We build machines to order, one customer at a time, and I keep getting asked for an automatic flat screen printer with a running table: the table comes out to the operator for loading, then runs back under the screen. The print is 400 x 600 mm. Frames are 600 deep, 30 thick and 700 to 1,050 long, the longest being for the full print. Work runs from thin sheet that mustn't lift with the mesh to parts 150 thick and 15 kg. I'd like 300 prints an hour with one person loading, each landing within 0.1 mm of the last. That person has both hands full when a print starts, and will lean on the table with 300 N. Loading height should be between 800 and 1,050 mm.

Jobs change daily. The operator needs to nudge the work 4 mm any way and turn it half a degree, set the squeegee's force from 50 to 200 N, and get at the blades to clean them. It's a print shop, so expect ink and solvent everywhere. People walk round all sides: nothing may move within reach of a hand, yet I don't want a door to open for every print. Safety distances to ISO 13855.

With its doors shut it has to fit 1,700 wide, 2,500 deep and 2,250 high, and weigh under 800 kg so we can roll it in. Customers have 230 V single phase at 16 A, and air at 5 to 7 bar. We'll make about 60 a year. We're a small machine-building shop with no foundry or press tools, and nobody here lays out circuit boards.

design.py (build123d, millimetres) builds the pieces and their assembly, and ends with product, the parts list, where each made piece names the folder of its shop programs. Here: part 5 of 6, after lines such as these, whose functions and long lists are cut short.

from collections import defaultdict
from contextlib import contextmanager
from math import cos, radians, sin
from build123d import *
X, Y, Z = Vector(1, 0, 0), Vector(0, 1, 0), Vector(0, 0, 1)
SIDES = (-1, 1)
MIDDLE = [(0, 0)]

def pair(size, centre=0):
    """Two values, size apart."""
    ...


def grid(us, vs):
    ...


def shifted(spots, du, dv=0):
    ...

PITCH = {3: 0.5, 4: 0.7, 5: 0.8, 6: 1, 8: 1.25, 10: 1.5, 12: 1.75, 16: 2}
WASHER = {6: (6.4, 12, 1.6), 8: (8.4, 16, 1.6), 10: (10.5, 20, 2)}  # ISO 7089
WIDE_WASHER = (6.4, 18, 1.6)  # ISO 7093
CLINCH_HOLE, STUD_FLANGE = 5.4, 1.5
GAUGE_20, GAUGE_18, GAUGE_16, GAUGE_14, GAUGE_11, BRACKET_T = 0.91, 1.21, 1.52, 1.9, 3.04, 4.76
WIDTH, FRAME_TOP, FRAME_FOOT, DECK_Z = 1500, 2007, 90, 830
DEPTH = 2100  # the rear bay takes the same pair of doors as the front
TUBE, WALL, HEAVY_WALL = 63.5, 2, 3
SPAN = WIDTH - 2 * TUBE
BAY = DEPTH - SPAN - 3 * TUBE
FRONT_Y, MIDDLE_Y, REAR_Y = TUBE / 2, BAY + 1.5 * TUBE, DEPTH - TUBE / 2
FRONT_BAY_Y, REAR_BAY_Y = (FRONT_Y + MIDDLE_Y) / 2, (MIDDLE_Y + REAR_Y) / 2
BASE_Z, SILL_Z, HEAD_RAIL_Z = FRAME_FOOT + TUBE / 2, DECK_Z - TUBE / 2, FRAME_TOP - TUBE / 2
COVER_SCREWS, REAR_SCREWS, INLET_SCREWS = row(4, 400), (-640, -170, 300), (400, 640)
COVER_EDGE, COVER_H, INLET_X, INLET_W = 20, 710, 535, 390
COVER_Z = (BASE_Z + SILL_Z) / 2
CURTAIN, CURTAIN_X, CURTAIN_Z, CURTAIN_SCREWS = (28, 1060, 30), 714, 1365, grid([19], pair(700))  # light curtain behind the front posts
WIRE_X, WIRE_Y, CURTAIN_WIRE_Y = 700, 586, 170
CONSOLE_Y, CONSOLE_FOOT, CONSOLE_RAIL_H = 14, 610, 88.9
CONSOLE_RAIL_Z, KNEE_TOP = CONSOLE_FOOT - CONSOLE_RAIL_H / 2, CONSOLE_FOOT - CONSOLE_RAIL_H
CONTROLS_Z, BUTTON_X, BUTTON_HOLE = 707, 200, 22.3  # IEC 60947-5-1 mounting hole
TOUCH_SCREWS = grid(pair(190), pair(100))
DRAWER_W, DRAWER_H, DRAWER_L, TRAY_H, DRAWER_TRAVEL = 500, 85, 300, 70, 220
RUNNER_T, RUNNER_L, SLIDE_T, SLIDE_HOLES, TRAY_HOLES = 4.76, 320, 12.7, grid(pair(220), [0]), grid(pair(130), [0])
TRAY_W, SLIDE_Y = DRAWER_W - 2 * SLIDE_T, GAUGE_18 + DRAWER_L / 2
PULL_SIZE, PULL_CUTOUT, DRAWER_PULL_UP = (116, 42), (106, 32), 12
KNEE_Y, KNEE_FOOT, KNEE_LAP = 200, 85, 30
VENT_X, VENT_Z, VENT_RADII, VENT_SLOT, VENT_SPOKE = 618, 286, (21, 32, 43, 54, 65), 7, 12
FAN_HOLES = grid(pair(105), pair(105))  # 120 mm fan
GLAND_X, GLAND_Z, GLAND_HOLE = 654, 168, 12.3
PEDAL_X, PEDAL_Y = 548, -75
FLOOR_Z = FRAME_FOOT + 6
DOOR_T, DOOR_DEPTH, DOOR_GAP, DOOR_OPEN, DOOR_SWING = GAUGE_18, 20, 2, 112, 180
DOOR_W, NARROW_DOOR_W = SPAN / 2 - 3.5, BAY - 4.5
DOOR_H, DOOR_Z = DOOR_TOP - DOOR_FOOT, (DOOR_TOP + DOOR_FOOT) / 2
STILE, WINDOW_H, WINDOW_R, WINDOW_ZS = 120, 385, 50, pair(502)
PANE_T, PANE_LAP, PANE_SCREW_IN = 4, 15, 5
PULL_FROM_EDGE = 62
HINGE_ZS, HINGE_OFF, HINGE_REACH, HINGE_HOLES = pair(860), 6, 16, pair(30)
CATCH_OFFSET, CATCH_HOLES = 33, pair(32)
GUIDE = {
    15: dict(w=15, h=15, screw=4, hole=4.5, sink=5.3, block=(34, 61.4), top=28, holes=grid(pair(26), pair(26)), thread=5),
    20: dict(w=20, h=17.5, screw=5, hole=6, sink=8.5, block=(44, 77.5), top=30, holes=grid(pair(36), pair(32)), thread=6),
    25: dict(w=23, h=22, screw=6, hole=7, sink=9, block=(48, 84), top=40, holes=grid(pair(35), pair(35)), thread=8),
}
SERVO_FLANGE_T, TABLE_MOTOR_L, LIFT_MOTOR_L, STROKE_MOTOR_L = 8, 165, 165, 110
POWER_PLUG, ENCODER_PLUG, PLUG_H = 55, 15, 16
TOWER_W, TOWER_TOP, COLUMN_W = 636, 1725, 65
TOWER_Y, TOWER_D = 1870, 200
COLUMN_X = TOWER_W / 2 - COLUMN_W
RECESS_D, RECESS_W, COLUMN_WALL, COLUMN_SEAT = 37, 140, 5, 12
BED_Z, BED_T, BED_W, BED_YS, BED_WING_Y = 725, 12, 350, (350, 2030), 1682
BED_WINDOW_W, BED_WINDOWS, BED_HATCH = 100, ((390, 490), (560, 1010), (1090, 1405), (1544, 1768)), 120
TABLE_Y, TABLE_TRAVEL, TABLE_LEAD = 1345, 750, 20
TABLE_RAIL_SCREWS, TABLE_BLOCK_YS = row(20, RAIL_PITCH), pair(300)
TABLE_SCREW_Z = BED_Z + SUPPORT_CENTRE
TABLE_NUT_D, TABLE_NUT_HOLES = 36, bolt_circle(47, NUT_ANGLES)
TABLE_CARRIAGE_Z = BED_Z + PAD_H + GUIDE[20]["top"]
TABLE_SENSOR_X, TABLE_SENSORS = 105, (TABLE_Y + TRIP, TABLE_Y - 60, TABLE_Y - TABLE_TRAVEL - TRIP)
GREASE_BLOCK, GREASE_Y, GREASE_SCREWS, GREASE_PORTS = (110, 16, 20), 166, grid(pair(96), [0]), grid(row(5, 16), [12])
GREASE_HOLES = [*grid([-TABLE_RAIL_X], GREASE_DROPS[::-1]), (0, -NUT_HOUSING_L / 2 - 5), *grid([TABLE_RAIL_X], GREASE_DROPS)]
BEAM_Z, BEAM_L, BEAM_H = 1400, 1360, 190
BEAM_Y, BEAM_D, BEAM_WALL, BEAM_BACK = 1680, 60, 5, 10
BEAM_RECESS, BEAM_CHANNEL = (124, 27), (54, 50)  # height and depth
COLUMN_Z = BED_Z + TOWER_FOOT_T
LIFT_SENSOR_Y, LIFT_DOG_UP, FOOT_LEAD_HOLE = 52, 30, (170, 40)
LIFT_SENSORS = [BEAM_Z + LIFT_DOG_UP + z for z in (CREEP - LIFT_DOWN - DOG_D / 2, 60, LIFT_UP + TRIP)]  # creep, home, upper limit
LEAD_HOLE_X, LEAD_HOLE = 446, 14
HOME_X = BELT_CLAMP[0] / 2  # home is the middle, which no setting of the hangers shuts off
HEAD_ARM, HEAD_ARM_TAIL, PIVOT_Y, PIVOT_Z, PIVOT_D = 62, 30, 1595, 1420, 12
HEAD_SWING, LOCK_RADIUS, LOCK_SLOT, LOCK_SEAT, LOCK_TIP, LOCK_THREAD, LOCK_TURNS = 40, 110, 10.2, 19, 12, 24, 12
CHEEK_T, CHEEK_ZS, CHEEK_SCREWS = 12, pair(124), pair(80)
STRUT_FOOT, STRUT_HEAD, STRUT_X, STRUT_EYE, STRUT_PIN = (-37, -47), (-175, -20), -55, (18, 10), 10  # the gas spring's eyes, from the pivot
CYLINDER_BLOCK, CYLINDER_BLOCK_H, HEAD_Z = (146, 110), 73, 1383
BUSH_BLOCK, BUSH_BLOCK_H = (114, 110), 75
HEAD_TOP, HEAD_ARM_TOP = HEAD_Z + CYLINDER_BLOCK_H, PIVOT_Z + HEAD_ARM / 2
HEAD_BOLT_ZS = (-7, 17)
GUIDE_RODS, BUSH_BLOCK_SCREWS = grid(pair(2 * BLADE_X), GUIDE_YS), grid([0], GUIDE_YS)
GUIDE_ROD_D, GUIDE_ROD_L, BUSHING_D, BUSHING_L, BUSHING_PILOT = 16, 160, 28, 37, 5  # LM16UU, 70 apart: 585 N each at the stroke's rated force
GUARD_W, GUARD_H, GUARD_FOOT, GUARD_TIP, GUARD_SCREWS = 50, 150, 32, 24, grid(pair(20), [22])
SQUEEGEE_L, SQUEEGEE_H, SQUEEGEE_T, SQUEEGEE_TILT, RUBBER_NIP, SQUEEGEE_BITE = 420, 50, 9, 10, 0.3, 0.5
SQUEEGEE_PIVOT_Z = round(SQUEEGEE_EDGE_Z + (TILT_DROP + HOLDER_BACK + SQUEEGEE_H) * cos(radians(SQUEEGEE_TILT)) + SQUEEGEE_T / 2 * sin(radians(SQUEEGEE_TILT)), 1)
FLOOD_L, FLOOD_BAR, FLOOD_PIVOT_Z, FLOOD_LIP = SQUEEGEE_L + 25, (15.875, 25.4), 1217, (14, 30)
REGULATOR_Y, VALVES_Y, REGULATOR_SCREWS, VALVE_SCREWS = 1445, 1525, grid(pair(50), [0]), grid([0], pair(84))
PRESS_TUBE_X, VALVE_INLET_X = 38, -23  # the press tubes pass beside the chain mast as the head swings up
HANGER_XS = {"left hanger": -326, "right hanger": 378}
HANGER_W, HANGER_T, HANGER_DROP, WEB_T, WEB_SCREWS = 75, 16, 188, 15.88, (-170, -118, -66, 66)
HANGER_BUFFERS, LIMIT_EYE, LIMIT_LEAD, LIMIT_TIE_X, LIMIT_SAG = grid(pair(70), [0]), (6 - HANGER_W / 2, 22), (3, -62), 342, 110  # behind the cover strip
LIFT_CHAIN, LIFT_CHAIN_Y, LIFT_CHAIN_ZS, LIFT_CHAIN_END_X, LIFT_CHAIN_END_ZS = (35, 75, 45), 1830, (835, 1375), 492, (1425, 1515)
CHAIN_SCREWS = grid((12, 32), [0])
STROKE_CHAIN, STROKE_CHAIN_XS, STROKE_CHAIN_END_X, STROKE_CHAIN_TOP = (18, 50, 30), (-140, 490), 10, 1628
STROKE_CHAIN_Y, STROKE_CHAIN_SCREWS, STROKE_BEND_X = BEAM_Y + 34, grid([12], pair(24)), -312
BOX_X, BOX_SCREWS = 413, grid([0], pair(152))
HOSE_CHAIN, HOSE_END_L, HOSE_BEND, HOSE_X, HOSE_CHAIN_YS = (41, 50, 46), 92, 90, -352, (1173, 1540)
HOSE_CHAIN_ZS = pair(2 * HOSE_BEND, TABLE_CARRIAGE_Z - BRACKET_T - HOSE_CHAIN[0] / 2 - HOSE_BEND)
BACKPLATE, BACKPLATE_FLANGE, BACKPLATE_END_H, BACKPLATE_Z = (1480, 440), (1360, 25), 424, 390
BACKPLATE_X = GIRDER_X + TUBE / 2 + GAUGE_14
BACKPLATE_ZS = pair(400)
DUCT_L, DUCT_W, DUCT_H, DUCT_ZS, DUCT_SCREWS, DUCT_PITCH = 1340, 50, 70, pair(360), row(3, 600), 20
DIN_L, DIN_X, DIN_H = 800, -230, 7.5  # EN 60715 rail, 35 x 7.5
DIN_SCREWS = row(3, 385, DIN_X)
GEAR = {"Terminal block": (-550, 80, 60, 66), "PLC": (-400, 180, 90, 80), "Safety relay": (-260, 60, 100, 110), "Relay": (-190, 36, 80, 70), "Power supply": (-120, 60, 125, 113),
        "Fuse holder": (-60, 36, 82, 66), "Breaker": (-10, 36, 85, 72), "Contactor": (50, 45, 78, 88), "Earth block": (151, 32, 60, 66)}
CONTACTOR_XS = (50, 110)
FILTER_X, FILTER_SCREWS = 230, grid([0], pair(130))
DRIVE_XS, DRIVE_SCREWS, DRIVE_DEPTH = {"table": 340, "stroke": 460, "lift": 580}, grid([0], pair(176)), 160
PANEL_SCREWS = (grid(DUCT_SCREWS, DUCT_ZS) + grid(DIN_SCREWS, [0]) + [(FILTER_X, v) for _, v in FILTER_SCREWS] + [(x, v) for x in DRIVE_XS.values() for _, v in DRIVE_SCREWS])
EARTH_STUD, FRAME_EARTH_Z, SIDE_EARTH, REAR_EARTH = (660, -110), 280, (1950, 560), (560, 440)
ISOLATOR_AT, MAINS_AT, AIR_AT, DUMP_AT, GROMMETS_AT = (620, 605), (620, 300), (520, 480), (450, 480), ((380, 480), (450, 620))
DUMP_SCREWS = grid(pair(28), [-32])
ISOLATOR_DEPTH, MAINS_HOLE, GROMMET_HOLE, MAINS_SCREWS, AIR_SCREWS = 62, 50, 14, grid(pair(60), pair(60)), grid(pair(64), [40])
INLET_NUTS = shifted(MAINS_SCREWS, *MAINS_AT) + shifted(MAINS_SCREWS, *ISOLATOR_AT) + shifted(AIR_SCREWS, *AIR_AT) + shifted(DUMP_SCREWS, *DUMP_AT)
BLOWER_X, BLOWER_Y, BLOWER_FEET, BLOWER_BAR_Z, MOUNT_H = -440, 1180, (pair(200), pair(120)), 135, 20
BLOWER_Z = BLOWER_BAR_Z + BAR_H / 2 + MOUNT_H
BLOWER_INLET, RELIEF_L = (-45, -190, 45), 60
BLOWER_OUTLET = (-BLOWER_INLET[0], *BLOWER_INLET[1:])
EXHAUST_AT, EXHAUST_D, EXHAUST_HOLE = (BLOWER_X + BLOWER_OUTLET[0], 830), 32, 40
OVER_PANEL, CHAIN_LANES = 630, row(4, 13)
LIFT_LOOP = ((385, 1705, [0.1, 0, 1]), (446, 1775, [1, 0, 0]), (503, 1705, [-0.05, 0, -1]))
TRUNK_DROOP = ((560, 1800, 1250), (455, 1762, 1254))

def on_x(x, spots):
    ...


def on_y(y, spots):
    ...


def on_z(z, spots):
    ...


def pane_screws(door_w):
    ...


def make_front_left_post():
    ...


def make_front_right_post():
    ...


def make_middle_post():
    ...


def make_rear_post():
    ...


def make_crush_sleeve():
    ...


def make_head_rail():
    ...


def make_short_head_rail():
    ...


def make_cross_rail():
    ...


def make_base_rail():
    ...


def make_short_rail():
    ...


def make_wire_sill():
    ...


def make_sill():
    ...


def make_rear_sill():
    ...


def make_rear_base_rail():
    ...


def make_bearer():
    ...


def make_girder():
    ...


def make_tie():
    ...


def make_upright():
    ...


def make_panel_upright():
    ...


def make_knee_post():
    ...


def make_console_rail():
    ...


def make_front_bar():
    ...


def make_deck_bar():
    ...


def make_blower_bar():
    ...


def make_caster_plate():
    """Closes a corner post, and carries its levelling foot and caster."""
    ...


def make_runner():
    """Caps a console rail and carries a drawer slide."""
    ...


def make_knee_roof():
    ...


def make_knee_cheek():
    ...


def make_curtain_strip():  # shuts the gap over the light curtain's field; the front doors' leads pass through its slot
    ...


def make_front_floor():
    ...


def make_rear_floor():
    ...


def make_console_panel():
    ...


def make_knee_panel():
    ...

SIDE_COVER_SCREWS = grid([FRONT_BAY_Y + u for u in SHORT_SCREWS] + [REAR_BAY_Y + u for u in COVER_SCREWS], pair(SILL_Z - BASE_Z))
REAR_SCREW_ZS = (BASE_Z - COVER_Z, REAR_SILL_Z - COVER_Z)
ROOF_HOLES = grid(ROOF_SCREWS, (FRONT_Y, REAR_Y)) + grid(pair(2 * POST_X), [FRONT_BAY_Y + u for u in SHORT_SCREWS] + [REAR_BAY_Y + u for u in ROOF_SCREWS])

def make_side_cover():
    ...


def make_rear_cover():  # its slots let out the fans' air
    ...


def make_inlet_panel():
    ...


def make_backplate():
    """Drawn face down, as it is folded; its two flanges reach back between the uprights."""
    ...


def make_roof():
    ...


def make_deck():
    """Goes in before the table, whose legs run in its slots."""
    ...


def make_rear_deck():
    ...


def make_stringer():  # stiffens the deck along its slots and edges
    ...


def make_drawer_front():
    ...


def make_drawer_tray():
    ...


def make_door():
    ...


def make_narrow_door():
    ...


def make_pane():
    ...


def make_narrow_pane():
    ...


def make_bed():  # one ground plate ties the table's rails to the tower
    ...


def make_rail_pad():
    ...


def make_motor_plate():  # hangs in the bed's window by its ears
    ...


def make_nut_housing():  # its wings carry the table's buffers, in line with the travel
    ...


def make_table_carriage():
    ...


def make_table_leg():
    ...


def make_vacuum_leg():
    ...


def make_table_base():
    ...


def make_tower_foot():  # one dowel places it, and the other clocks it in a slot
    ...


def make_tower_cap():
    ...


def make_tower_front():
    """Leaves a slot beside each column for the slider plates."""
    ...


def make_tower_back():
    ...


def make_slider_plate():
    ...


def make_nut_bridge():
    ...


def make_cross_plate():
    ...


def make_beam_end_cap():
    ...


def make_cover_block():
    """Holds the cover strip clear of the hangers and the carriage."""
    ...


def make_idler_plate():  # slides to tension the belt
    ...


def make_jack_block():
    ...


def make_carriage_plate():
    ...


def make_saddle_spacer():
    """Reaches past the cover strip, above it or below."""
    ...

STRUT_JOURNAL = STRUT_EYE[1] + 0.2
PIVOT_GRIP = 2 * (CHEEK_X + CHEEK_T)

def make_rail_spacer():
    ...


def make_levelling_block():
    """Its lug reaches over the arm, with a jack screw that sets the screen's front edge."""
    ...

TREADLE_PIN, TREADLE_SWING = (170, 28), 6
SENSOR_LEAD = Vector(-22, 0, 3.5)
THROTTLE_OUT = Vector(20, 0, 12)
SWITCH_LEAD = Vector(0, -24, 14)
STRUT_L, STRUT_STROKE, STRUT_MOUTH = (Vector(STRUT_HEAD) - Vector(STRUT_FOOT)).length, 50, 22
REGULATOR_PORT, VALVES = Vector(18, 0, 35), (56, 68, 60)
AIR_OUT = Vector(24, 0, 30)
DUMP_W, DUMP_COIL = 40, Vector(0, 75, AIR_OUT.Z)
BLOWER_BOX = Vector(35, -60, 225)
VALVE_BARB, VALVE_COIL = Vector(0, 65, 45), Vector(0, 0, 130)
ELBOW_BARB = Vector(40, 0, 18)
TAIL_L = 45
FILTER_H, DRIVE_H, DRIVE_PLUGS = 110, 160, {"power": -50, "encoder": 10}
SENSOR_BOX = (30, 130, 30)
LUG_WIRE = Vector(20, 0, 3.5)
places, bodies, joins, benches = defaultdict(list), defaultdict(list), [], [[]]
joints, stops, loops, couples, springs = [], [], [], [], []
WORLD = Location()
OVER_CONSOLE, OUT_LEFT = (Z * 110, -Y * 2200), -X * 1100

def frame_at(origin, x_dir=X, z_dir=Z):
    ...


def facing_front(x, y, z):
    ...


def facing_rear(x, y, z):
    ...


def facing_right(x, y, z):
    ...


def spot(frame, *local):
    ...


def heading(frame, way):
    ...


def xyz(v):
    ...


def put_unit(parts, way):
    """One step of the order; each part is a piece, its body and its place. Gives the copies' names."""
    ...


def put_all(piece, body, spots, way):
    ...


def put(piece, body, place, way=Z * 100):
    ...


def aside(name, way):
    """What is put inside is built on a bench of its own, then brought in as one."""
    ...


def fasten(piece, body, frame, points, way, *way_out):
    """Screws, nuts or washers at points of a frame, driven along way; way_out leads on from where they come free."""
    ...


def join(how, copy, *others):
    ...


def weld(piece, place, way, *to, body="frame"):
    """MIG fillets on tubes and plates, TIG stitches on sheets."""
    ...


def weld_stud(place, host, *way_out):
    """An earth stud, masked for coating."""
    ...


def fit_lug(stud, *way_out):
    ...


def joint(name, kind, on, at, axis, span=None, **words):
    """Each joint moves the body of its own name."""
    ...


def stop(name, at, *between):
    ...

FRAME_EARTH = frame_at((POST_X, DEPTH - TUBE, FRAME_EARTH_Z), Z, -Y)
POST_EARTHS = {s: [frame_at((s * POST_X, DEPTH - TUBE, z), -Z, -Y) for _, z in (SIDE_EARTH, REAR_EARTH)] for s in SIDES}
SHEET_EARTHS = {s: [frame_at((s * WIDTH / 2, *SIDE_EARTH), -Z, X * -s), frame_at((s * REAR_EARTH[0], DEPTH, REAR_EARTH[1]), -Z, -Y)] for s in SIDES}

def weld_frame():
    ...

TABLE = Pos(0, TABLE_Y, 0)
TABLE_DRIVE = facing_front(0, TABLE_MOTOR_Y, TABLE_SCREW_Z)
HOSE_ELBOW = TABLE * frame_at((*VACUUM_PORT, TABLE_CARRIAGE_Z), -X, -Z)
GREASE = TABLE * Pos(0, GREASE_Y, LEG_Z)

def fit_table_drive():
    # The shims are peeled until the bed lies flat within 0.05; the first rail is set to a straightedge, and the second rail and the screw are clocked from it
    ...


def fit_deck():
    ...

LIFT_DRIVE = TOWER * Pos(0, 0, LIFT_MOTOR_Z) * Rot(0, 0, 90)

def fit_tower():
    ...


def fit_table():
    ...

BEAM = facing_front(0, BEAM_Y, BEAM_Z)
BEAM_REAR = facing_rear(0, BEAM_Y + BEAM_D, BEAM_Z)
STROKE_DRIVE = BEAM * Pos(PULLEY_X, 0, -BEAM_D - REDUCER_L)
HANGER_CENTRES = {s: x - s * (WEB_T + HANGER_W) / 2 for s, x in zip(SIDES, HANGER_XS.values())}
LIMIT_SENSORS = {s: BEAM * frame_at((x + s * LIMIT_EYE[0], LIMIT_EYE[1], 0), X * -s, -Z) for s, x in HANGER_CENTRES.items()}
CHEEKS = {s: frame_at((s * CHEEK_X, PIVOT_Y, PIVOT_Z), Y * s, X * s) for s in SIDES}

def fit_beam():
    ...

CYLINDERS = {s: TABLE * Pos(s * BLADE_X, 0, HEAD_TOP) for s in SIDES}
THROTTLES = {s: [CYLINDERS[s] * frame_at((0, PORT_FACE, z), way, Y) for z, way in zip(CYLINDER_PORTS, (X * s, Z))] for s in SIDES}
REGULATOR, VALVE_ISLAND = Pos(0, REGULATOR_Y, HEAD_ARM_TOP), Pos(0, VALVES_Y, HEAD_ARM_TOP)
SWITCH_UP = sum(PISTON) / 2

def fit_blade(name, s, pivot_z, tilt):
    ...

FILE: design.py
def fit_gas_spring():
    pivot = facing_right(STRUT_X, PIVOT_Y, PIVOT_Z)
    foot, low, high = spot(pivot, *STRUT_FOOT), spot(pivot, *STRUT_HEAD), spot(pivot * Rot(0, 0, -HEAD_SWING), *STRUT_HEAD)
    posts = [(piece, body, frame_at(at + X * STRUT_JOURNAL / 2, Y, -X)) for piece, body, at in (("Cheek post", "stroke", foot), ("Arm post", "head", low))]
    for piece, body, at in posts:
        put(piece, body, at, -X * 100)
    along = frame_at(foot, X, low - foot)
    put_unit([("Gas spring", "gas spring", along), ("Gas spring rod", "gas spring rod", along)], -X * 20)
    for (_, body, at), screw in zip(posts, ("Cap screw M6x30", "Cap screw M6x45")):
        fasten("Wide washer", body, at, on_z(STRUT_JOURNAL, MIDDLE), -Z)
        fasten(screw, body, at, on_z(STRUT_JOURNAL + WIDE_WASHER[2], MIDDLE), -Z)
    joint("gas spring rod", "hinge", "stroke", foot, -X, [0, round((low - foot).get_angle(high - foot), 2)])
    joint("gas spring", "slide", "gas spring rod", foot, (low - foot).normalized(), [0, round((high - foot).length - STRUT_L, 2)])
    loops.append({"between": ["gas spring", "head"], "at": xyz(low), "axis": xyz(X)})


def fit_head():
    under, front = TABLE * Pos(0, 0, HEAD_Z), TABLE_Y - CYLINDER_BLOCK[1] / 2
    with aside("head", -Y * 1700):
        put("Cylinder block", "head", under)
        # The upper bushings stand proud, and centre the bush block
        join("glue", "Cylinder block-1", *put_all("Ball bushing", "head", [under * Pos(p) for p in on_z(-BUSHING_PILOT, GUIDE_RODS)], -Z * 50))
        with aside("bush block", -Z * 50):
            bush_block = put("Bush block", "head", under * Pos(0, 0, -BUSH_BLOCK_H))
            join("glue", bush_block, *put_all("Ball bushing", "head", [under * Pos(p) for p in on_z(-BUSH_BLOCK_H, GUIDE_RODS)], -Z * 50))
        fasten("Cap screw M8x80", "head", under, on_z(9 - BUSH_BLOCK_H, BUSH_BLOCK_SCREWS), Z)
        put("Head arm", "head", facing_right(0, PIVOT_Y, PIVOT_Z), Y * 50)
        fasten("Cap screw M10x120", "head", WORLD, on_y(front + 11, shifted(grid([0], HEAD_BOLT_ZS), 0, PIVOT_Z)), Y)
        guard = facing_rear(0, front, HEAD_TOP)
        put("Head guard", "head", guard)
        fasten("Button screw M5x12", "head", guard, on_y(BRACKET_T, GUARD_SCREWS), -Y)
        # The ink lies between the blades: the squeegee prints toward -x behind the raised flood blade, which drops beyond the ink and brings it back
        fit_blade("squeegee", 1, SQUEEGEE_PIVOT_Z, SQUEEGEE_TILT)
        fit_blade("flood", -1, FLOOD_PIVOT_Z, 0)
        for piece, at, screws in (("Regulator", REGULATOR, REGULATOR_SCREWS), ("Valve island", VALVE_ISLAND, VALVE_SCREWS)):
            put(piece, "head", at)
            fasten("Cap screw M4x12", "head", at, on_z(4, screws), -Z)
    pin = facing_right(-PIVOT_GRIP / 2, PIVOT_Y, PIVOT_Z)
    put("Pivot pin", "stroke", pin, -X * 130)
    fasten("Washer M10", "stroke", pin, on_z(PIVOT_GRIP, MIDDLE), -Z)
    fasten("Lock nut M10", "stroke", pin, on_z(PIVOT_GRIP + WASHER[10][2], MIDDLE), -Z)
    fit_gas_spring()
    unlocked = {"left head lock": 900, "right head lock": 900}
    for s, name, cheek in zip(SIDES, unlocked, ("Left cheek-1", "Right cheek-1")):
        hub = CHEEKS[s] * Pos(-s * LOCK_RADIUS, 0, CHEEK_T - (LOCK_SEAT - LOCK_TIP) / 2)
        knob = put("Lock knob", name, hub, X * s * 50)
        joint(name, "screw", "head", hub.position, X * s, [0, LOCK_TURNS * 360], pitch=PITCH[10], comes_out=True)
        stop(name, 0, knob, cheek)
    joint("head", "hinge", "stroke", (0, PIVOT_Y, PIVOT_Z), -X, [0, HEAD_SWING], after=unlocked, holds_by=[knob, cheek])
    stop("head", 0, "Head arm-1", "Hex screw M8x40-1")
    stop("head", HEAD_SWING, knob, cheek)


LIFT_CHAIN_X = (TOWER_W + LIFT_CHAIN[0]) / 2
STROKE_CHAIN_ZS = (BEAM_Z + (BEAM_H + STROKE_CHAIN[0]) / 2, STROKE_CHAIN_TOP + STROKE_CHAIN[0] / 2)


def fit_chains():
    for piece, body, at, (h, _, _), screws in (
        ("Lift chain run", "frame", Pos(LIFT_CHAIN_X, LIFT_CHAIN_Y, LIFT_CHAIN_ZS[0]), LIFT_CHAIN, CHAIN_SCREWS),
        ("Lift chain end", "lift", frame_at((LIFT_CHAIN_END_X, LIFT_CHAIN_Y, LIFT_CHAIN_END_ZS[0]), -X), LIFT_CHAIN, CHAIN_SCREWS),
        ("Stroke chain run", "lift", frame_at((STROKE_CHAIN_XS[1], STROKE_CHAIN_Y, STROKE_CHAIN_ZS[0]), Z, -X), STROKE_CHAIN, STROKE_CHAIN_SCREWS),
        ("Stroke chain end", "stroke", frame_at((STROKE_CHAIN_END_X, STROKE_CHAIN_Y, STROKE_CHAIN_ZS[1]), Z, -X), STROKE_CHAIN, STROKE_CHAIN_SCREWS),
    ):
        put(piece, body, at, heading(at, X) * 50)
        fasten("Button screw M4x10", body, at, [(h // 6 - h / 2, v, u) for u, v in screws], -X)
    for s, body, screw, y, z in zip(SIDES, ("frame", "table"), ("Button screw M4x16", "Button screw M4x10"), HOSE_CHAIN_YS, HOSE_CHAIN_ZS):
        at, h = frame_at((HOSE_X, y, z), Z * -s, Y), HOSE_CHAIN[0]
        put("Hose chain end", body, at, [Z * -s * 40, OUT_LEFT])
        fasten(screw, body, at, [(h // 6 - h / 2, v, u) for u, v in CHAIN_SCREWS], -X, Z * -s * 50, OUT_LEFT)


PANEL = facing_right(BACKPLATE_X, REAR_BAY_Y, BACKPLATE_Z)
BLOWER = Pos(BLOWER_X, BLOWER_Y, BLOWER_Z)
RELIEF_VALVE = BLOWER * facing_front(*BLOWER_INLET)
VACUUM_VALVE = RELIEF_VALVE * Pos(0, 0, RELIEF_L)
PANEL_LUGS = [PANEL * Pos(*EARTH_STUD, k) * Rot(0, 0, 90 * k) for k in range(3)]
ISOLATOR, MAINS, AIR, DUMP, *GROMMETS = (facing_rear(x, DEPTH + GAUGE_14, z) for x, z in (ISOLATOR_AT, MAINS_AT, AIR_AT, DUMP_AT, *GROMMETS_AT))
EXHAUST = BLOWER * facing_front(*BLOWER_OUTLET)
CURTAINS = {s: frame_at((s * CURTAIN_X, TUBE, CURTAIN_Z), X * -s, Y) for s in SIDES}
CONSOLE = facing_front(0, CONSOLE_Y, CONTROLS_Z)


def fit_electrics():
    with aside("backplate", [X * 30, Y * 1600]):
        plate = put("Backplate", "frame", PANEL * Rot(180, 0, 0))
        # Clinch nuts, here and in the inlet panel: the sheet flows into an undercut that isn't drawn
        join("press", plate, *fasten("Clinch nut", "frame", PANEL, on_z(-GAUGE_14, PANEL_SCREWS), Z))
        din_rail = put("DIN rail", "frame", PANEL * Pos(DIN_X, 0, 0), X * 50)
        fasten("Button screw M4x8", "frame", PANEL, on_z(1, grid(DIN_SCREWS, [0])), -Z)
        ducts = put_all("Duct", "frame", [PANEL * Pos(0, v, 0) for v in DUCT_ZS], X * 100)
        put("Line filter", "frame", PANEL * Pos(FILTER_X, 0, 0), X * 100)
        put_all("Servo drive", "frame", [PANEL * Pos(u, 0, 0) for u in DRIVE_XS.values()], X * 100)
        fasten("Button screw M4x8", "frame", PANEL, on_z(2, [(u, v) for u, v in PANEL_SCREWS if v]), -Z)
        for piece, (u, *_) in GEAR.items():
            join("snap", din_rail, *put_all(piece, "frame", [PANEL * Pos(u, 0, 0) for u in (CONTACTOR_XS if piece == "Contactor" else [u])], X * 100))
        for duct, v in zip(ducts, DUCT_ZS):
            join("clamp", put("Duct lid", "frame", PANEL * Pos(0, v, DUCT_H), X * 50), duct)  # it clips over beads on the duct's fingers
        fasten("Cap screw M5x16", "frame", PANEL, on_z(-GAUGE_14, [EARTH_STUD]), Z)
        for lug in PANEL_LUGS:
            put("Earth lug", "frame", lug, X * 30)
        fasten("Lock nut M5", "frame", PANEL, on_z(len(PANEL_LUGS), [EARTH_STUD]), -Z)
    fasten("Button screw M4x12", "frame", PANEL, on_z(0, grid(pair(REAR_Y - MIDDLE_Y), BACKPLATE_ZS)), -Z, X * 250, -Y * 100, X * 300)
    put_all("Rubber mount", "frame", [BLOWER * Pos(p) for p in on_z(-MOUNT_H, grid(*BLOWER_FEET))], Z * 40)
    with aside("blower", [Z * 40, -X * 500]):
        put("Blower", "frame", BLOWER)
        put("Relief valve", "frame", RELIEF_VALVE, -Y * 40)
        put("Vacuum valve", "frame", VACUUM_VALVE, -Y * 40)
        put("Hose tail", "frame", EXHAUST, -Y * 40)
    fasten("Lock nut M6", "frame", BLOWER, on_z(4, grid(*BLOWER_FEET)), -Z)
    with aside("inlet panel", Y * 150):
        panel = put("Inlet panel", "frame", facing_front(INLET_X, DEPTH + GAUGE_14, COVER_Z))
        join("press", panel, *fasten("Clinch nut", "frame", WORLD, on_y(DEPTH, INLET_NUTS), Y))
        weld_stud(SHEET_EARTHS[1][1], panel)
        fit_lug(SHEET_EARTHS[1][1])
        switch = put_unit([("Isolator", "frame", ISOLATOR), ("Isolator handle", "main switch", ISOLATOR)], Y * 80)
        put("Mains inlet", "frame", MAINS, Y * 60)
        for at in (ISOLATOR, MAINS):
            fasten("Button screw M4x10", "frame", at, on_z(4, MAINS_SCREWS), -Z)
        put("Air unit", "frame", AIR, Y * 60)
        fasten("Button screw M4x8", "frame", AIR, on_z(2, AIR_SCREWS), -Z)
        put("Dump valve", "frame", DUMP, Y * 60)
        fasten("Button screw M4x8", "frame", DUMP, on_z(2, DUMP_SCREWS), -Z)
        for at in GROMMETS:
            join("snap", put("Grommet", "frame", at, Y * 30), panel)
    fasten("Button screw M4x12", "frame", Pos(0, DEPTH, COVER_Z), on_y(GAUGE_14, grid(INLET_SCREWS, REAR_SCREW_ZS)), -Y)
    joint("main switch", "hinge", "frame", ISOLATOR.position, Y, [0, 90], holds_by=switch)
    join("glue", *put_unit([("Touch panel", "frame", CONSOLE), ("Touch glass", "frame", CONSOLE * Pos(0, 0, 4))], -Y * 80))
    put_all("Panel clamp", "frame", [CONSOLE * Pos(u, v, 0) * Rot(0, 0, 0 if u > 0 else 180) for u, v in TOUCH_SCREWS], Y * 60)
    fasten("Button screw M4x10", "frame", CONSOLE, on_z(-38, TOUCH_SCREWS), Z, Y * 70, OUT_LEFT)
    for s, piece in zip(SIDES, ("Reset button", "Stop button")):
        put(piece, "frame", CONSOLE * Pos(s * BUTTON_X, 0, 0), -Y * 80)
        put("Ring nut", "frame", CONSOLE * frame_at((s * BUTTON_X, 0, -GAUGE_16), X, -Z), Y * 60)
        fan = facing_rear(s * VENT_X, KNEE_Y + GAUGE_18, VENT_Z)
        put("Fan", "frame", fan, [Y * 150, X * s * 250])
        fasten("Button screw M4x10", "frame", fan, on_z(-GAUGE_18, FAN_HOLES), Z)
    # The curtain's field is 190 before the table's knobs; ISO 13855 asks 160 for 14 mm beams and a stop in 80 ms
    for at, piece in zip(CURTAINS.values(), ("Curtain emitter", "Curtain receiver")):
        put(piece, "frame", at, [Y * 30, heading(at, -X) * 100])
        fasten("Button screw M4x12", "frame", at, on_z(2, CURTAIN_SCREWS), -Z, Y * 30, heading(at, -X) * 100)
    gland = facing_front(GLAND_X, KNEE_Y, GLAND_Z)
    put("Gland", "frame", gland, -Y * 40)
    fasten("Gland nut", "frame", gland, on_z(-GAUGE_18, MIDDLE), Z)
    pin = Pos(PEDAL_X, PEDAL_Y + TREADLE_PIN[0], TREADLE_PIN[1])
    pedal = put_unit([("Pedal base", "frame", Pos(PEDAL_X, PEDAL_Y, 0)), ("Treadle", "pedal", pin)], -Y * 250)
    joint("pedal", "hinge", "frame", pin.position, X, [0, TREADLE_SWING], holds_by=pedal)  # its own spring returns it
    for at in (0, TREADLE_SWING):
        stop("pedal", at, *pedal)


def fit_drawer():
    slides = [frame_at((s * DRAWER_W / 2, SLIDE_Y, CONSOLE_RAIL_Z), Y, X * -s) for s in SIDES]
    for at in slides:
        slide = put_unit([("Slide track", "frame", at), ("Slide bar", "drawer", at)], -Y * 350)
        fasten("Button screw M4x8", "frame", at, on_z(1.5, SLIDE_HOLES), -Z, heading(at, Z) * 30, -Y * 400)
    with aside("drawer", -Y * 350):
        tray = put("Drawer tray", "drawer", Pos(0, SLIDE_Y, CONSOLE_RAIL_Z - TRAY_H / 2))
        front = weld("Drawer front", facing_front(0, GAUGE_18, CONSOLE_RAIL_Z), -Y * 30, tray, body="drawer")
        join("snap", put("Drawer pull", "drawer", facing_front(0, 0, CONSOLE_RAIL_Z + DRAWER_PULL_UP), -Y * 40), front)
    for at in slides:
        fasten("Button screw M4x6", "drawer", at, on_z(SLIDE_T + GAUGE_18, TRAY_HOLES), -Z)
    joint("drawer", "slide", "frame", (0, SLIDE_Y, CONSOLE_RAIL_Z), -Y, [0, DRAWER_TRAVEL], holds_by="hand")  # the slides' detents keep it shut
    for at in (0, DRAWER_TRAVEL):
        stop("drawer", at, *slide)

def fit_covers():
    for s in SIDES:
        with aside(f"side cover {SIDES.index(s) + 1}", X * s * 100):
            weld_stud(SHEET_EARTHS[s][0], put("Side cover", "frame", facing_right(s * (WIDTH + GAUGE_18) / 2 - GAUGE_18 / 2, 0, COVER_Z)))
            fit_lug(SHEET_EARTHS[s][0])
        fasten("Button screw M4x12", "frame", Pos(0, 0, COVER_Z), on_x(s * (WIDTH / 2 + GAUGE_18), SIDE_COVER_SCREWS), X * -s)
    with aside("rear cover", Y * 150):
        weld_stud(SHEET_EARTHS[-1][1], put("Rear cover", "frame", facing_front(0, DEPTH + GAUGE_18, COVER_Z)))
        fit_lug(SHEET_EARTHS[-1][1])
    fasten("Button screw M4x12", "frame", Pos(0, DEPTH, COVER_Z), on_y(GAUGE_18, grid(REAR_SCREWS, REAR_SCREW_ZS)), -Y)
    put("Roof", "frame", Pos(0, 0, FRAME_TOP))
    fasten("Button screw M4x12", "frame", WORLD, on_z(FRAME_TOP + GAUGE_20, ROOF_HOLES), -Z)


# Round the booth: the post's edge at the hinge, the way along the shut door, the way into the booth, the opening's length
DOORS = {
    "right narrow door": ((WIDTH / 2, MIDDLE_Y - TUBE / 2), -Y, -X, BAY),
    "front right door": ((SPAN / 2, 0), -X, Y, SPAN / 2),
    "front left door": ((-SPAN / 2, 0), X, Y, SPAN / 2),
    "left narrow door": ((-WIDTH / 2, MIDDLE_Y - TUBE / 2), -Y, X, BAY),
    "left middle door": ((-WIDTH / 2, MIDDLE_Y + TUBE / 2), Y, X, SPAN / 2),
    "left back door": ((-WIDTH / 2, REAR_Y - TUBE / 2), -Y, X, SPAN / 2),
    "rear left door": ((-SPAN / 2, DEPTH), X, -Y, SPAN / 2),
    "rear right door": ((SPAN / 2, DEPTH), -X, -Y, SPAN / 2),
    "right back door": ((WIDTH / 2, REAR_Y - TUBE / 2), -Y, -X, SPAN / 2),
    "right middle door": ((WIDTH / 2, MIDDLE_Y + TUBE / 2), Y, -X, SPAN / 2),
}
door_contacts = []


def fit_door(name, edge, along, inward, opening):
    narrow, angle = opening == BAY, DOOR_OPEN if name.startswith("front") else 0
    w = NARROW_DOOR_W if narrow else DOOR_W
    catch_at = Vector(*edge) + along * (opening - CATCH_OFFSET) + inward * (TUBE / 2)
    catches = [frame_at(catch_at + Z * (FRAME_TOP - TUBE), inward.cross(-Z), -Z)]
    if inward.X and not narrow:
        catches.append(frame_at(catch_at + Z * DECK_Z, inward.cross(Z), Z))
    door_contacts.append(catches[0])
    for at in catches:
        catch = put("Catch", "frame", at, inward * -80)
        fasten("Button screw M4x16", "frame", at, on_z(4, grid(CATCH_HOLES, [0])), -Z)
    shut = frame_at(Vector(*edge, DOOR_Z) + along * (DOOR_GAP / 2) - inward * HINGE_OFF, along, inward)
    swung = shut * Rot(0, angle, 0)
    sheet, inside = swung * Pos((DOOR_GAP + w) / 2, 0, HINGE_OFF), heading(swung, Z)
    hinge_holes = [z + v for z in HINGE_ZS for v in HINGE_HOLES]
    pane_holes = [p for z in WINDOW_ZS for p in shifted(pane_screws(w), 0, z)]
    with aside(name, inward * -100):
        leaf = put("Narrow door" if narrow else "Door", name, sheet)
        put_all("Narrow pane" if narrow else "Pane", name, [sheet * Pos(0, z, DOOR_T) for z in WINDOW_ZS], inside * 50)
        fasten("Button screw M4x12", name, sheet, on_z(0, pane_holes), Z)
        fasten("Flange nut", name, sheet, on_z(DOOR_T + PANE_T, pane_holes), -Z)
        join("snap", put("Door pull", name, sheet * frame_at((w / 2 - PULL_FROM_EDGE, 0, 0), Y, -Z), inside * -40), leaf)
        for z in HINGE_ZS:
            hinge = put_unit([("Post leaf", "frame", shut * Pos(0, z, 0)), ("Door leaf", name, swung * Pos(0, z, 0))], inside * -40)
        fasten("Lock nut M5", name, swung, on_z(HINGE_OFF + DOOR_T, grid([HINGE_REACH], hinge_holes)), -Z)
    fasten("Countersunk screw M4x16", "frame", shut, on_z(0, grid([-HINGE_REACH], hinge_holes)), Z)
    joint(name, "hinge", "frame", shut.position, heading(shut, Y), [-angle, DOOR_SWING - angle])  # upright, so the door stays where it is put; the catch's magnet keeps it shut
    stop(name, -angle, leaf, catch)
    stop(name, DOOR_SWING - angle, *hinge)


weld_frame()
fit_table_drive()
fit_deck()
fit_tower()
fit_table()
fit_beam()
fit_head()
fit_chains()
fit_electrics()
fit_drawer()
fit_covers()
for door_name, door_place in DOORS.items():
    fit_door(door_name, *door_place)


# ---------------------------------------------------------------- cables, tubes and hoses

# Ties hold each run to the frame and to both ends of each energy chain; they aren't drawn

cables, duct_fill = [], {-1: 0, 1: 0}
BLACK, GREY_LEAD, ORANGE, GREEN, BLUE_LEAD = "black rubber", "grey plastic", "orange plastic", "green plastic", "blue plastic"
ABOVE, BELOW = 1, -1


def walk(start, *moves):
    """Corner points: each move is a point, or an axis and the value that it goes to."""
    points = list(start) if isinstance(start, list) else [Vector(start)]
    for move in moves:
        if isinstance(move, tuple) and isinstance(move[0], Vector):
            move = points[-1] + move[0] * (move[1] - points[-1].dot(move[0]))
        points.append(Vector(move))
    return points


def bent(body, d, points):
    """Straights between the corner points, joined by bends of a little over three diameters."""
    ways = [(b - a).normalized() for a, b in zip(points, points[1:])]
    through = [(points[0], ways[0])]
    for corner, a, b in zip(points[1:], ways, ways[1:]):
        reach = 3.15 * d * (b - a).length / (b + a).length
        through += [(corner - a * reach, a), (corner + b * reach, b)]
    return [[body, xyz(p), xyz(way)] for p, way in (*through, (points[-1], ways[-1]))]


def cable(d, finish, start, *moves, body="frame"):
    cables.append({"d": d, "finish": finish, "through": bent(body, d, walk(start, *moves))})


def terminal(piece, k=0):
    """Where a lead leaves a unit on the backplate, in line with the k-th slot of the duct from its middle."""
    u, h = (FILTER_X, FILTER_H) if piece == "Line filter" else (DRIVE_XS[piece], DRIVE_H) if piece in DRIVE_XS else GEAR[piece][::2]
    return DUCT_PITCH * (u // DUCT_PITCH + k), h / 2


def in_duct(side, source, target):
    """From a terminal into the duct's next lane, and on to another terminal or to a value of y."""
    lane, level = divmod(duct_fill[side], 6)
    duct_fill[side] += 1
    v, up = side * (DUCT_ZS[1] + 17 - 8.5 * lane), 16 + 8.5 * level
    points = [(source[0], side * source[1]), (source[0], v)]
    points += [(target[0], v), (target[0], side * target[1])] if isinstance(target, tuple) else [(target - REAR_BAY_Y, v)]
    return [spot(PANEL, u, v, up) for u, v in points]


def lift_loop(offset):
    """Through the lift chain's bend, which leans away from the tower."""
    y = LIFT_CHAIN_Y + offset
    return [["frame", [LIFT_CHAIN_X, y, LIFT_CHAIN_ZS[1]], [0, 0, 1]], *[["lift", [x, y, z], way] for x, z, way in LIFT_LOOP], ["lift", [LIFT_CHAIN_END_X, y, LIFT_CHAIN_END_ZS[1]], [0, 0, -1]]]


def stroke_loop(offset):
    """Through the stroke chain's bend."""
    y, (low, high) = STROKE_CHAIN_Y + offset, STROKE_CHAIN_ZS
    return [["lift", [STROKE_CHAIN_XS[0], y, low], [-1, 0, 0]], ["lift", [STROKE_BEND_X, y, low], [-1, 0, 0]],
            ["stroke", [STROKE_BEND_X, y, high], [1, 0, 0]], ["stroke", [STROKE_CHAIN_XS[0], y, high], [1, 0, 0]]]


def hose_loop(offset):
    """Through the hose chain's bend, and along its shelf."""
    x, (low, high), (fixed, moving) = HOSE_X + offset, HOSE_CHAIN_ZS, (y + HOSE_END_L for y in HOSE_CHAIN_YS)
    bend = moving + HOSE_CHAIN[2]
    return [["table", [x, moving, high], [0, 1, 0]], ["frame", [x, bend, high], [0, 1, 0]], ["frame", [x, bend + HOSE_BEND, low + HOSE_BEND], [0, 0, -1]],
            ["frame", [x, bend, low], [0, -1, 0]], ["frame", [x, fixed, low], [0, -1, 0]]]


def up_the_tower(d, start, offset, *moves):
    """From the cabinet through the lift chain, and on behind the beam."""
    y = LIFT_CHAIN_Y + offset
    below = walk(start, (LIFT_CHAIN_X, y, start[-1].Z), (Z, LIFT_CHAIN_ZS[0]))
    return bent("frame", d, below) + lift_loop(offset) + bent("lift", d, walk((LIFT_CHAIN_END_X, y, LIFT_CHAIN_END_ZS[0]), *moves))


def to_the_head(d, offset, x, *moves):
    """Through the stroke chain, forward over the saddle, and down to the valve island."""
    through = bent("stroke", d, walk((STROKE_CHAIN_END_X, STROKE_CHAIN_Y + offset, STROKE_CHAIN_ZS[1]), (X, x), *moves))
    return stroke_loop(offset) + through[:3] + [["head", *rest] for _, *rest in through[3:]]


def wire_backplate():
    first, second = terminal("Contactor"), terminal("Contactor", 3)
    cable(8, BLACK, spot(MAINS, 0, 8, -30), (Y, DEPTH - 110), (Z, ISOLATOR_AT[1] + 18), spot(ISOLATOR, 0, 18, -ISOLATOR_DEPTH))
    cable(8, BLACK, in_duct(ABOVE, terminal("Breaker"), DEPTH - 45), (X, ISOLATOR_AT[0] - (MAINS_HOLE - 1) / 2))
    for d, finish, side, source, target in (
        (7, BLACK, BELOW, terminal("Breaker"), terminal("Line filter")),
        (7, BLACK, ABOVE, terminal("Line filter"), first),
        (7, BLACK, BELOW, first, second),
        *[(7, BLACK, ABOVE, second, terminal(axis, -1)) for axis in DRIVE_XS],
        (5, BLACK, ABOVE, terminal("Contactor", 4), terminal("Fuse holder")),
        (5, BLACK, BELOW, terminal("Fuse holder"), terminal("Relay", 1)),
        (5, BLACK, ABOVE, terminal("Line filter", 1), terminal("Fuse holder")),
        (5, BLACK, BELOW, terminal("Fuse holder"), terminal("Power supply")),
        (4, BLUE_LEAD, BELOW, terminal("Power supply", -1), terminal("Terminal block", 2)),
        (4, BLUE_LEAD, BELOW, terminal("Terminal block", 2), terminal("PLC", -4)),
        (4, BLUE_LEAD, BELOW, terminal("Terminal block", 1), terminal("Safety relay", -1)),
        (4, BLUE_LEAD, BELOW, terminal("Safety relay"), terminal("Contactor", 1)),
        (4, BLUE_LEAD, BELOW, terminal("Safety relay"), terminal("Contactor", 4)),
        (4, BLUE_LEAD, BELOW, terminal("Safety relay", 1), terminal("Relay")),
        (4, BLUE_LEAD, BELOW, terminal("Safety relay", -1), terminal("PLC", 4)),
        (4, BLUE_LEAD, BELOW, terminal("PLC", 3), terminal("Relay")),
        (4, BLUE_LEAD, BELOW, terminal("Terminal block", 1), terminal("Relay")),
        *[(4, BLUE_LEAD, ABOVE, terminal("Safety relay", k - 1), terminal(axis, 1)) for k, axis in enumerate(DRIVE_XS)],
        *[(6, GREY_LEAD, BELOW, terminal("PLC", k), terminal(axis, -1)) for k, axis in enumerate(DRIVE_XS)],
    ):
        cable(d, finish, in_duct(side, source, target))


def wire_motors():
    def plugs(frame, size, length):
        return spot(frame, 0, -size / 2 - PLUG_H, -POWER_PLUG), spot(frame, 0, -size / 2 - PLUG_H, ENCODER_PLUG - length)

    def from_drive(axis, plug, z):
        start = spot(PANEL, DRIVE_XS[axis], DRIVE_PLUGS[plug], DRIVE_DEPTH + PLUG_H)
        return walk(start, (X, start.X + (50 if plug == "power" else 30)), (Z, z))

    for k, (plug, d, finish) in enumerate((("power", 8, ORANGE), ("encoder", 6, GREY_LEAD))):
        end = plugs(TABLE_DRIVE, 80, TABLE_MOTOR_L)[k]
        cable(d, finish, from_drive("table", plug, OVER_PANEL - 12 * k), (end.X, end.Y, OVER_PANEL - 12 * k), end)
        end = plugs(LIFT_DRIVE, 80, LIFT_MOTOR_L)[k]
        cable(d, finish, from_drive("lift", plug, OVER_PANEL - 10 * k), (110 + 30 * k, end.Y, OVER_PANEL - 10 * k), (Z, end.Z), end)
        end = plugs(STROKE_DRIVE, 60, STROKE_MOTOR_L)[k]
        cables.append({"d": d, "finish": BLACK, "through": up_the_tower(d, from_drive("stroke", plug, BED_Z + 45 - 12 * k), CHAIN_LANES[2 + k], (Z, end.Z - 30), end - Z * 30, end)})
    brake = plugs(LIFT_DRIVE, 80, LIFT_MOTOR_L)[0] - Y * 8
    cable(4, BLUE_LEAD, in_duct(ABOVE, terminal("Safety relay", 1), TOWER_Y - 20), (Z, OVER_PANEL), (90, brake.Y, OVER_PANEL), (Z, brake.Z), brake)
    box = spot(BLOWER, BLOWER_BOX)
    cable(7, BLACK, in_duct(BELOW, terminal("Relay", 1), BLOWER_Y - 110), (Z, BLOWER_BAR_Z), (X, box.X + 200), (box.X + 200, box.Y, box.Z), box)


def wire_sensors():
    for k, y in enumerate(TABLE_SENSORS):
        lead = Vector(TABLE_SENSOR_X, y, BED_Z) + SENSOR_LEAD
        drop = Vector(BED_WINDOW_W / 2 - 6, y, OVER_PANEL)
        cable(3, GREY_LEAD, in_duct(ABOVE, terminal("PLC", k - 1), (1350, 1290, 750)[k]), (Z, OVER_PANEL), drop, (Z, lead.Z), lead)
    for k, z in enumerate(LIFT_SENSORS):
        lead = Vector(COLUMN_X + RECESS_D - SENSOR_LEAD.Z, TOWER_Y + LIFT_SENSOR_Y, z + SENSOR_LEAD.X)
        hole, lane = Vector(FOOT_LEAD_HOLE[0], TOWER_Y + FOOT_LEAD_HOLE[1] + 4 * (k - 1), OVER_PANEL + 8), lead + Y * (5 + 4 * k)
        cable(3, GREY_LEAD, in_duct(ABOVE, terminal("PLC", 2 + k), TOWER_Y + 20), (Z, hole.Z), hole, (Z, COLUMN_Z + 30), (lane.X, lane.Y, COLUMN_Z + 30), lane - Z * 35, lead - Z * 10, lead)
    home = spot(BEAM, HOME_X - SENSOR_LEAD.X, 0, SENSOR_LEAD.Z - BEAM_CHANNEL[1])
    cable(3, GREY_LEAD, home, (X, LEAD_HOLE_X), (Y, BEAM_Y + BEAM_D + 18), (X, BOX_X + SENSOR_BOX[0] / 2), body="lift")
    # Each limit sensor's lead comes through its hanger plate, and hangs in a loop that is long enough for the hanger's whole range
    for s, name in zip(SIDES, HANGER_XS):
        lead, x, hole = spot(LIMIT_SENSORS[s], SENSOR_LEAD), HANGER_CENTRES[s] + s * LIMIT_LEAD[0], BEAM_Z + LIMIT_LEAD[1]
        foot, y = BEAM_Z - HANGER_DROP - 6, BEAM_Y + BEAM_D - 14 - 2 * s
        down = walk(lead, (X, x), (Z, hole + 6), (x, BEAM_Y - HANGER_T - 3, hole - 6), (Z, foot), (Y, BEAM_Y + 10), (Z, foot - 12))
        up = walk((s * LIMIT_TIE_X, y, foot), (Z, BEAM_Z - BEAM_H / 2 - 2), (X, BOX_X + s * 10), (Y, BEAM_Y + BEAM_D + 12), (Z, BEAM_Z - SENSOR_BOX[1] / 2))
        sag = ["lift", xyz((down[-1] + up[0]) / 2 - Z * LIMIT_SAG), xyz(Vector(up[0].X - x, y - down[-1].Y).normalized())]
        cables.append({"d": 3, "finish": GREY_LEAD, "through": [*bent(name, 3, down), sag, *bent("lift", 3, up)]})
    for s, core in grid(SIDES, pair(2.4)):
        cable(2, BLACK, spot(CYLINDERS[s], SWITCH_LEAD + (s * core, 0, SWITCH_UP)), (Z, HEAD_TOP + 110 + core), (X, s * 6), (Y, VALVES_Y - 28 + core), (Z, HEAD_ARM_TOP + VALVES[2]), body="head")
    box_under, box_top = (spot(BEAM_REAR, -BOX_X, v, 18) for v in pair(SENSOR_BOX[1]))
    trunk = walk(in_duct(ABOVE, terminal("PLC", -2), LIFT_CHAIN_Y - 80), (Z, BED_Z + 10))
    cables.append({"d": 8, "finish": BLACK, "through": up_the_tower(8, trunk, CHAIN_LANES[1], (Z, BEAM_Z - 50), *TRUNK_DROOP, box_under - Z * 35, box_under)})
    entry = walk(box_top, (Z, STROKE_CHAIN_ZS[0]), (X, STROKE_CHAIN_XS[1] + 20), (Y, STROKE_CHAIN_Y + 4), (X, STROKE_CHAIN_XS[1]))
    plug = spot(VALVE_ISLAND, 14, 27, VALVES[2])
    cables.append({"d": 6, "finish": BLACK, "through": bent("lift", 6, entry) + to_the_head(6, 4, 55, (Y, plug.Y), (Z, plug.Z + 35), plug + Z * 35, plug)})


def wire_controls():
    for d, source, end, y in ((6, terminal("PLC", -4), spot(CONSOLE, 0, -40, -34), 150), (5, terminal("Safety relay"), spot(CONSOLE, BUTTON_X, 0, -45), 110), (5, terminal("Safety relay", 1), spot(CONSOLE, -BUTTON_X, 0, -45), 130)):
        cable(d, GREY_LEAD, in_duct(ABOVE, source, y), (Z, end.Z), (X, end.X), end)
    for s in SIDES:
        cable(4, BLUE_LEAD, in_duct(BELOW, terminal("Terminal block", min(s, 0)), KNEE_Y + 130 + 10 * s), (Z, VENT_Z), (X, s * VENT_X), (Y, KNEE_Y + GAUGE_18 + 36))
    cable(5, GREY_LEAD, in_duct(BELOW, terminal("PLC", -3), KNEE_Y + 200), (GLAND_X, KNEE_Y + 200, GLAND_Z), (Y, KNEE_Y - 45), (Z, 20), (X, PEDAL_X), (Y, PEDAL_Y + 190))
    coil = spot(VACUUM_VALVE, VALVE_COIL)
    cable(5, GREY_LEAD, in_duct(BELOW, terminal("PLC", -2), 750), (Z, BLOWER_BAR_Z), (X, coil.X), (Z, coil.Z), coil)
    coil = spot(DUMP, DUMP_COIL)
    cable(5, GREY_LEAD, in_duct(ABOVE, terminal("Safety relay"), REAR_Y - 26), (X, coil.X), (Z, GROMMETS_AT[1][1]), (Y, coil.Y), coil)
    low, high = pair(CURTAIN[1], CURTAIN_Z)
    cable(5, BLACK, in_duct(ABOVE, terminal("Safety relay", 1), CURTAIN_WIRE_Y), (X, CURTAIN_X), (Z, low + 20), (Y, TUBE + CURTAIN[2]))
    cable(4, BLACK, (-CURTAIN_X, TUBE + 10, high), (Z, high + 14), (X, 50 - CURTAIN_X), (Z, HEAD_RAIL_Z), (X, CURTAIN_X - 50), (Z, high + 14), (X, CURTAIN_X), (Z, high))
    # Two four-core chains of door contacts run under the head rails, and down the right middle post: the front pair's, and the other eight
    for s, chain in zip(SIDES, (door_contacts[2:0:-1], [*door_contacts[3:], door_contacts[0]])):
        for at, to in zip(chain, chain[1:]):
            inward, onward = heading(at, Y), heading(to, Y)
            a, b = spot(at, 4 * s, 9, 5), spot(to, -4 * s, 9, 5)
            out, back = a + inward * 27, b + onward * 27
            corner = [] if inward.dot(onward) > 0.5 else [out + onward * (back - out).dot(onward)]
            cable(4, GREY_LEAD, a, out, *corner, back, b)
        end, x, y = spot(chain[-1], 4 * s, 9, 5), WIRE_X - 28 + 4 * s, WIRE_Y + 2.2 * s
        last = [(Y, end.Y)] if s > 0 else [(Y, end.Y + 27), (X, end.X)]
        cable(4, BLACK, in_duct(ABOVE, terminal("Safety relay", -1), y), (X, WIRE_X), (Z, end.Z - 80), (x, y, end.Z - 30), (Z, end.Z), *last, end)
    cable(4, BLUE_LEAD, in_duct(ABOVE, terminal("Safety relay"), terminal("PLC", 4)))  # the blade valves' switched supply
    brake = spot(TABLE_DRIVE, 8, -40 - PLUG_H, -POWER_PLUG)  # the table's, beside its motor's power lead
    cable(4, BLUE_LEAD, in_duct(ABOVE, terminal("Safety relay", -1), 1630), (Z, OVER_PANEL + 10), (brake.X, brake.Y, OVER_PANEL + 10), brake)


def wire_earths():
    def lug(stud):
        return spot(stud, LUG_WIRE + Z * STUD_FLANGE)

    incoming, onward, inward = (spot(at, LUG_WIRE) for at in PANEL_LUGS)
    cable(4, GREEN, spot(MAINS, 0, -20, -30), (Y, DEPTH - 50), (X, incoming.X), incoming)
    cable(4, GREEN, onward, onward + Z * 35, lug(FRAME_EARTH) + Z * 35, lug(FRAME_EARTH))
    cable(4, GREEN, [inward, inward - Y * 8, *in_duct(BELOW, (EARTH_STUD[0] - 60, -EARTH_STUD[1]), terminal("Earth block", 1))])
    for k, unit in enumerate(("Power supply", "Line filter", *DRIVE_XS)):
        cable(4, GREEN, in_duct(BELOW, terminal("Earth block", k % 2), terminal(unit, 1)))
    for s in SIDES:
        for post_stud, sheet_stud in zip(POST_EARTHS[s], SHEET_EARTHS[s]):
            a, b = lug(post_stud), lug(sheet_stud)
            cable(4, GREEN, a, a - Z * 60, (X, a.X - s * 60), b - Z * 60, b)


def pipe_air():
    cable(8, "black plastic", spot(AIR, AIR_OUT), (X, DUMP_AT[0] + DUMP_W / 2))
    supply = walk(spot(DUMP, DUMP_W / 2, 0, AIR_OUT.Z), (X, GROMMETS_AT[0][0]), (Y, REAR_Y - 40), (Z, BED_Z + 65), (Y, LIFT_CHAIN_Y + 30))
    behind = (STROKE_CHAIN_XS[1] + 31, BEAM_Y + BEAM_D + 24, BEAM_Z - 20)
    through = up_the_tower(8, supply, CHAIN_LANES[0], (Z, behind[2]), behind, (Z, STROKE_CHAIN_ZS[0]), (Y, STROKE_CHAIN_Y - 4), (X, STROKE_CHAIN_XS[1]))
    inlet = spot(VALVE_ISLAND, VALVE_INLET_X, -VALVES[1] / 2, REGULATOR_PORT.Z)
    onward = to_the_head(8, -4, 45, (inlet.X, REGULATOR_Y, STROKE_CHAIN_ZS[1]), (Z, inlet.Z), inlet)
    cables.append({"d": 8, "finish": "black plastic", "through": through + onward})
    # Both valves get line pressure; the regulator stands between the squeegee's valve and the top of its cylinder
    cable(6, "black plastic", spot(REGULATOR, 0, REGULATOR_PORT.X, REGULATOR_PORT.Z), (Y, VALVES_Y - VALVES[1] / 2), body="head")
    for s in SIDES:
        lower, upper = (spot(at, THROTTLE_OUT) for at in THROTTLES[s])
        lift_port, press_port = (spot(VALVE_ISLAND, s * 16, v, VALVES[2]) for v in pair(24))
        cable(6, "black plastic", lower, (X, s * 77), (Z, lift_port.Z + 25), lift_port + Z * 25, lift_port, body="head")
        feed = [spot(REGULATOR, PRESS_TUBE_X, 0, REGULATOR_PORT.Z), spot(REGULATOR, REGULATOR_PORT)] if s > 0 else [press_port + Z * 45, press_port]
        cable(6, "black plastic", upper, (Z, upper.Z + 20), (s * PRESS_TUBE_X, REGULATOR_Y, upper.Z + 20), *feed, body="head")
    top, bottom = spot(HOSE_ELBOW, ELBOW_BARB), spot(VACUUM_VALVE, VALVE_BARB)
    (fixed, moving), (low, high) = HOSE_CHAIN_YS, HOSE_CHAIN_ZS
    into, out = bent("table", 24, walk(top, top - X * 10, (HOSE_X, top.Y, high), (Y, moving))), bent("frame", 24, walk((HOSE_X, fixed, low), (Y, fixed - 70), (bottom.X, bottom.Y, low), bottom))
    cables.append({"d": 24, "finish": GREY_LEAD, "through": into + hose_loop(0) + out})
    cable(EXHAUST_D, GREY_LEAD, spot(EXHAUST, 0, 0, TAIL_L), (Y, EXHAUST_AT[1]), (Z, FLOOR_Z - 25))
    # The links that roll through each energy chain's bend are drawn as its two side bands
    for s in SIDES:
        cables.append({"d": 32, "finish": "black plastic", "through": lift_loop(s * 40)})
        cables.append({"d": 17, "finish": "black plastic", "through": stroke_loop(s * 19)})
        cables.append({"d": 12, "finish": "black plastic", "through": hose_loop(s * 19)})


def pipe_grease():
    """From the nipples on the carriage's rear edge to the four guide blocks and the ball nut."""
    for (u, v), (x, y) in zip(GREASE_PORTS, GREASE_HOLES):
        block_end = TABLE_Y + y / abs(y) * (TABLE_BLOCK_YS[1] - GUIDE[20]["block"][1] / 2)
        ends = [(X, x), (Z, TABLE_CARRIAGE_Z - 7), (Y, block_end)] if x else [(Z, TABLE_SCREW_Z + TABLE_NUT_D / 2 + 4)]
        cable(4, "white plastic", spot(GREASE, u, -GREASE_BLOCK[1] / 2, v), (Y, TABLE_Y + y), *ends, body="table")


wire_backplate()
wire_motors()
wire_sensors()
wire_controls()
wire_earths()
pipe_air()
pipe_grease()


def copies(piece, shape):
    return [place * shape for place in places[piece]]


if __name__ == "__main__":
    assembly = Compound(children=[
        *copies("Front left post", make_front_left_post()),  # Front left post
        *copies("Front right post", make_front_right_post()),  # Front right post
        *copies("Middle post", make_middle_post()),  # Middle post
        *copies("Rear post", make_rear_post()),  # Rear post
        *copies("Head rail", make_head_rail()),  # Head rail
        *copies("Short head rail", make_short_head_rail()),  # Short head rail
        *copies("Cross rail", make_cross_rail()),  # Cross rail
        *copies("Base rail", make_base_rail()),  # Base rail
        *copies("Short rail", make_short_rail()),  # Short rail
        *copies("Wire sill", make_wire_sill()),  # Wire sill
        *copies("Sill", make_sill()),  # Sill
        *copies("Rear sill", make_rear_sill()),  # Rear sill
        *copies("Rear base rail", make_rear_base_rail()),  # Rear base rail
        *copies("Upright", make_upright()),  # Upright
        *copies("Panel upright", make_panel_upright()),  # Panel upright
        *copies("Knee post", make_knee_post()),  # Knee post
        *copies("Console rail", make_console_rail()),  # Console rail
        *copies("Front bar", make_front_bar()),  # Front bar
        *copies("Deck bar", make_deck_bar()),  # Deck bar
        *copies("Bearer", make_bearer()),  # Bearer
        *copies("Girder", make_girder()),  # Girder
        *copies("Tie", make_tie()),  # Tie
        *copies("Blower bar", make_blower_bar()),  # Blower bar
        *copies("Crush sleeve", make_crush_sleeve()),  # Crush sleeve
        *copies("Caster plate", make_caster_plate()),  # Caster plate
        *copies("Runner", make_runner()),  # Runner
        *copies("Knee roof", make_knee_roof()),  # Knee roof
        *copies("Knee cheek", make_knee_cheek()),  # Knee cheek
        *copies("Front floor", make_front_floor()),  # Front floor
        *copies("Rear floor", make_rear_floor()),  # Rear floor
        *copies("Console panel", make_console_panel()),  # Console panel
        *copies("Knee panel", make_knee_panel()),  # Knee panel
        *copies("Curtain strip", make_curtain_strip()),  # Curtain strip
        *copies("Side cover", make_side_cover()),  # Side cover
        *copies("Rear cover", make_rear_cover()),  # Rear cover
        *copies("Inlet panel", make_inlet_panel()),  # Inlet panel
        *copies("Roof", make_roof()),  # Roof
        *copies("Backplate", make_backplate()),  # Backplate
        *copies("Deck", make_deck()),  # Deck
        *copies("Drawer front", make_drawer_front()),  # Drawer front
        *copies("Rear deck", make_rear_deck()),  # Rear deck
        *copies("Tower back", make_tower_back()),  # Tower back
        *copies("Stringer", make_stringer()),  # Stringer
        *copies("Drawer tray", make_drawer_tray()),  # Drawer tray
        *copies("Tower front", make_tower_front()),  # Tower front
        *copies("Door", make_door()),  # Door
        *copies("Narrow door", make_narrow_door()),  # Narrow door
        *copies("Pane", make_pane()),  # Pane
        *copies("Narrow pane", make_narrow_pane()),  # Narrow pane
        *copies("Bed", make_bed()),  # Bed
        *copies("Rail pad", make_rail_pad()),  # Rail pad
        *copies("Motor plate", make_motor_plate()),  # Motor plate
        *copies("Nut housing", make_nut_housing()),  # Nut housing
        *copies("Table leg", make_table_leg()),  # Table leg
        *copies("Vacuum leg", make_vacuum_leg()),  # Vacuum leg
        *copies("Slider plate", make_slider_plate()),  # Slider plate
        *copies("Nut bridge", make_nut_bridge()),  # Nut bridge
        *copies("Cover block", make_cover_block()),  # Cover block
        *copies("Idler plate", make_idler_plate()),  # Idler plate
        *copies("Jack block", make_jack_block()),  # Jack block
        *copies("Carriage plate", make_carriage_plate()),  # Carriage plate
        *copies("Saddle spacer", make_saddle_spacer()),  # Saddle spacer
        *copies("Tower cap", make_tower_cap()),  # Tower cap
        *copies("Rail spacer", make_rail_spacer()),  # Rail spacer
        *copies("Levelling block", make_levelling_block()),  # Levelling block
        *copies("Tower foot", make_tower_foot()),  # Tower foot
        *copies("Table carriage", make_table_carriage()),  # Table carriage
        *copies("Table base", make_table_base()),  # Table base
        *copies("Cross plate", make_cross_plate()),  # Cross plate
        *copies("Beam end cap", make_beam_end_cap()),  # Beam end cap
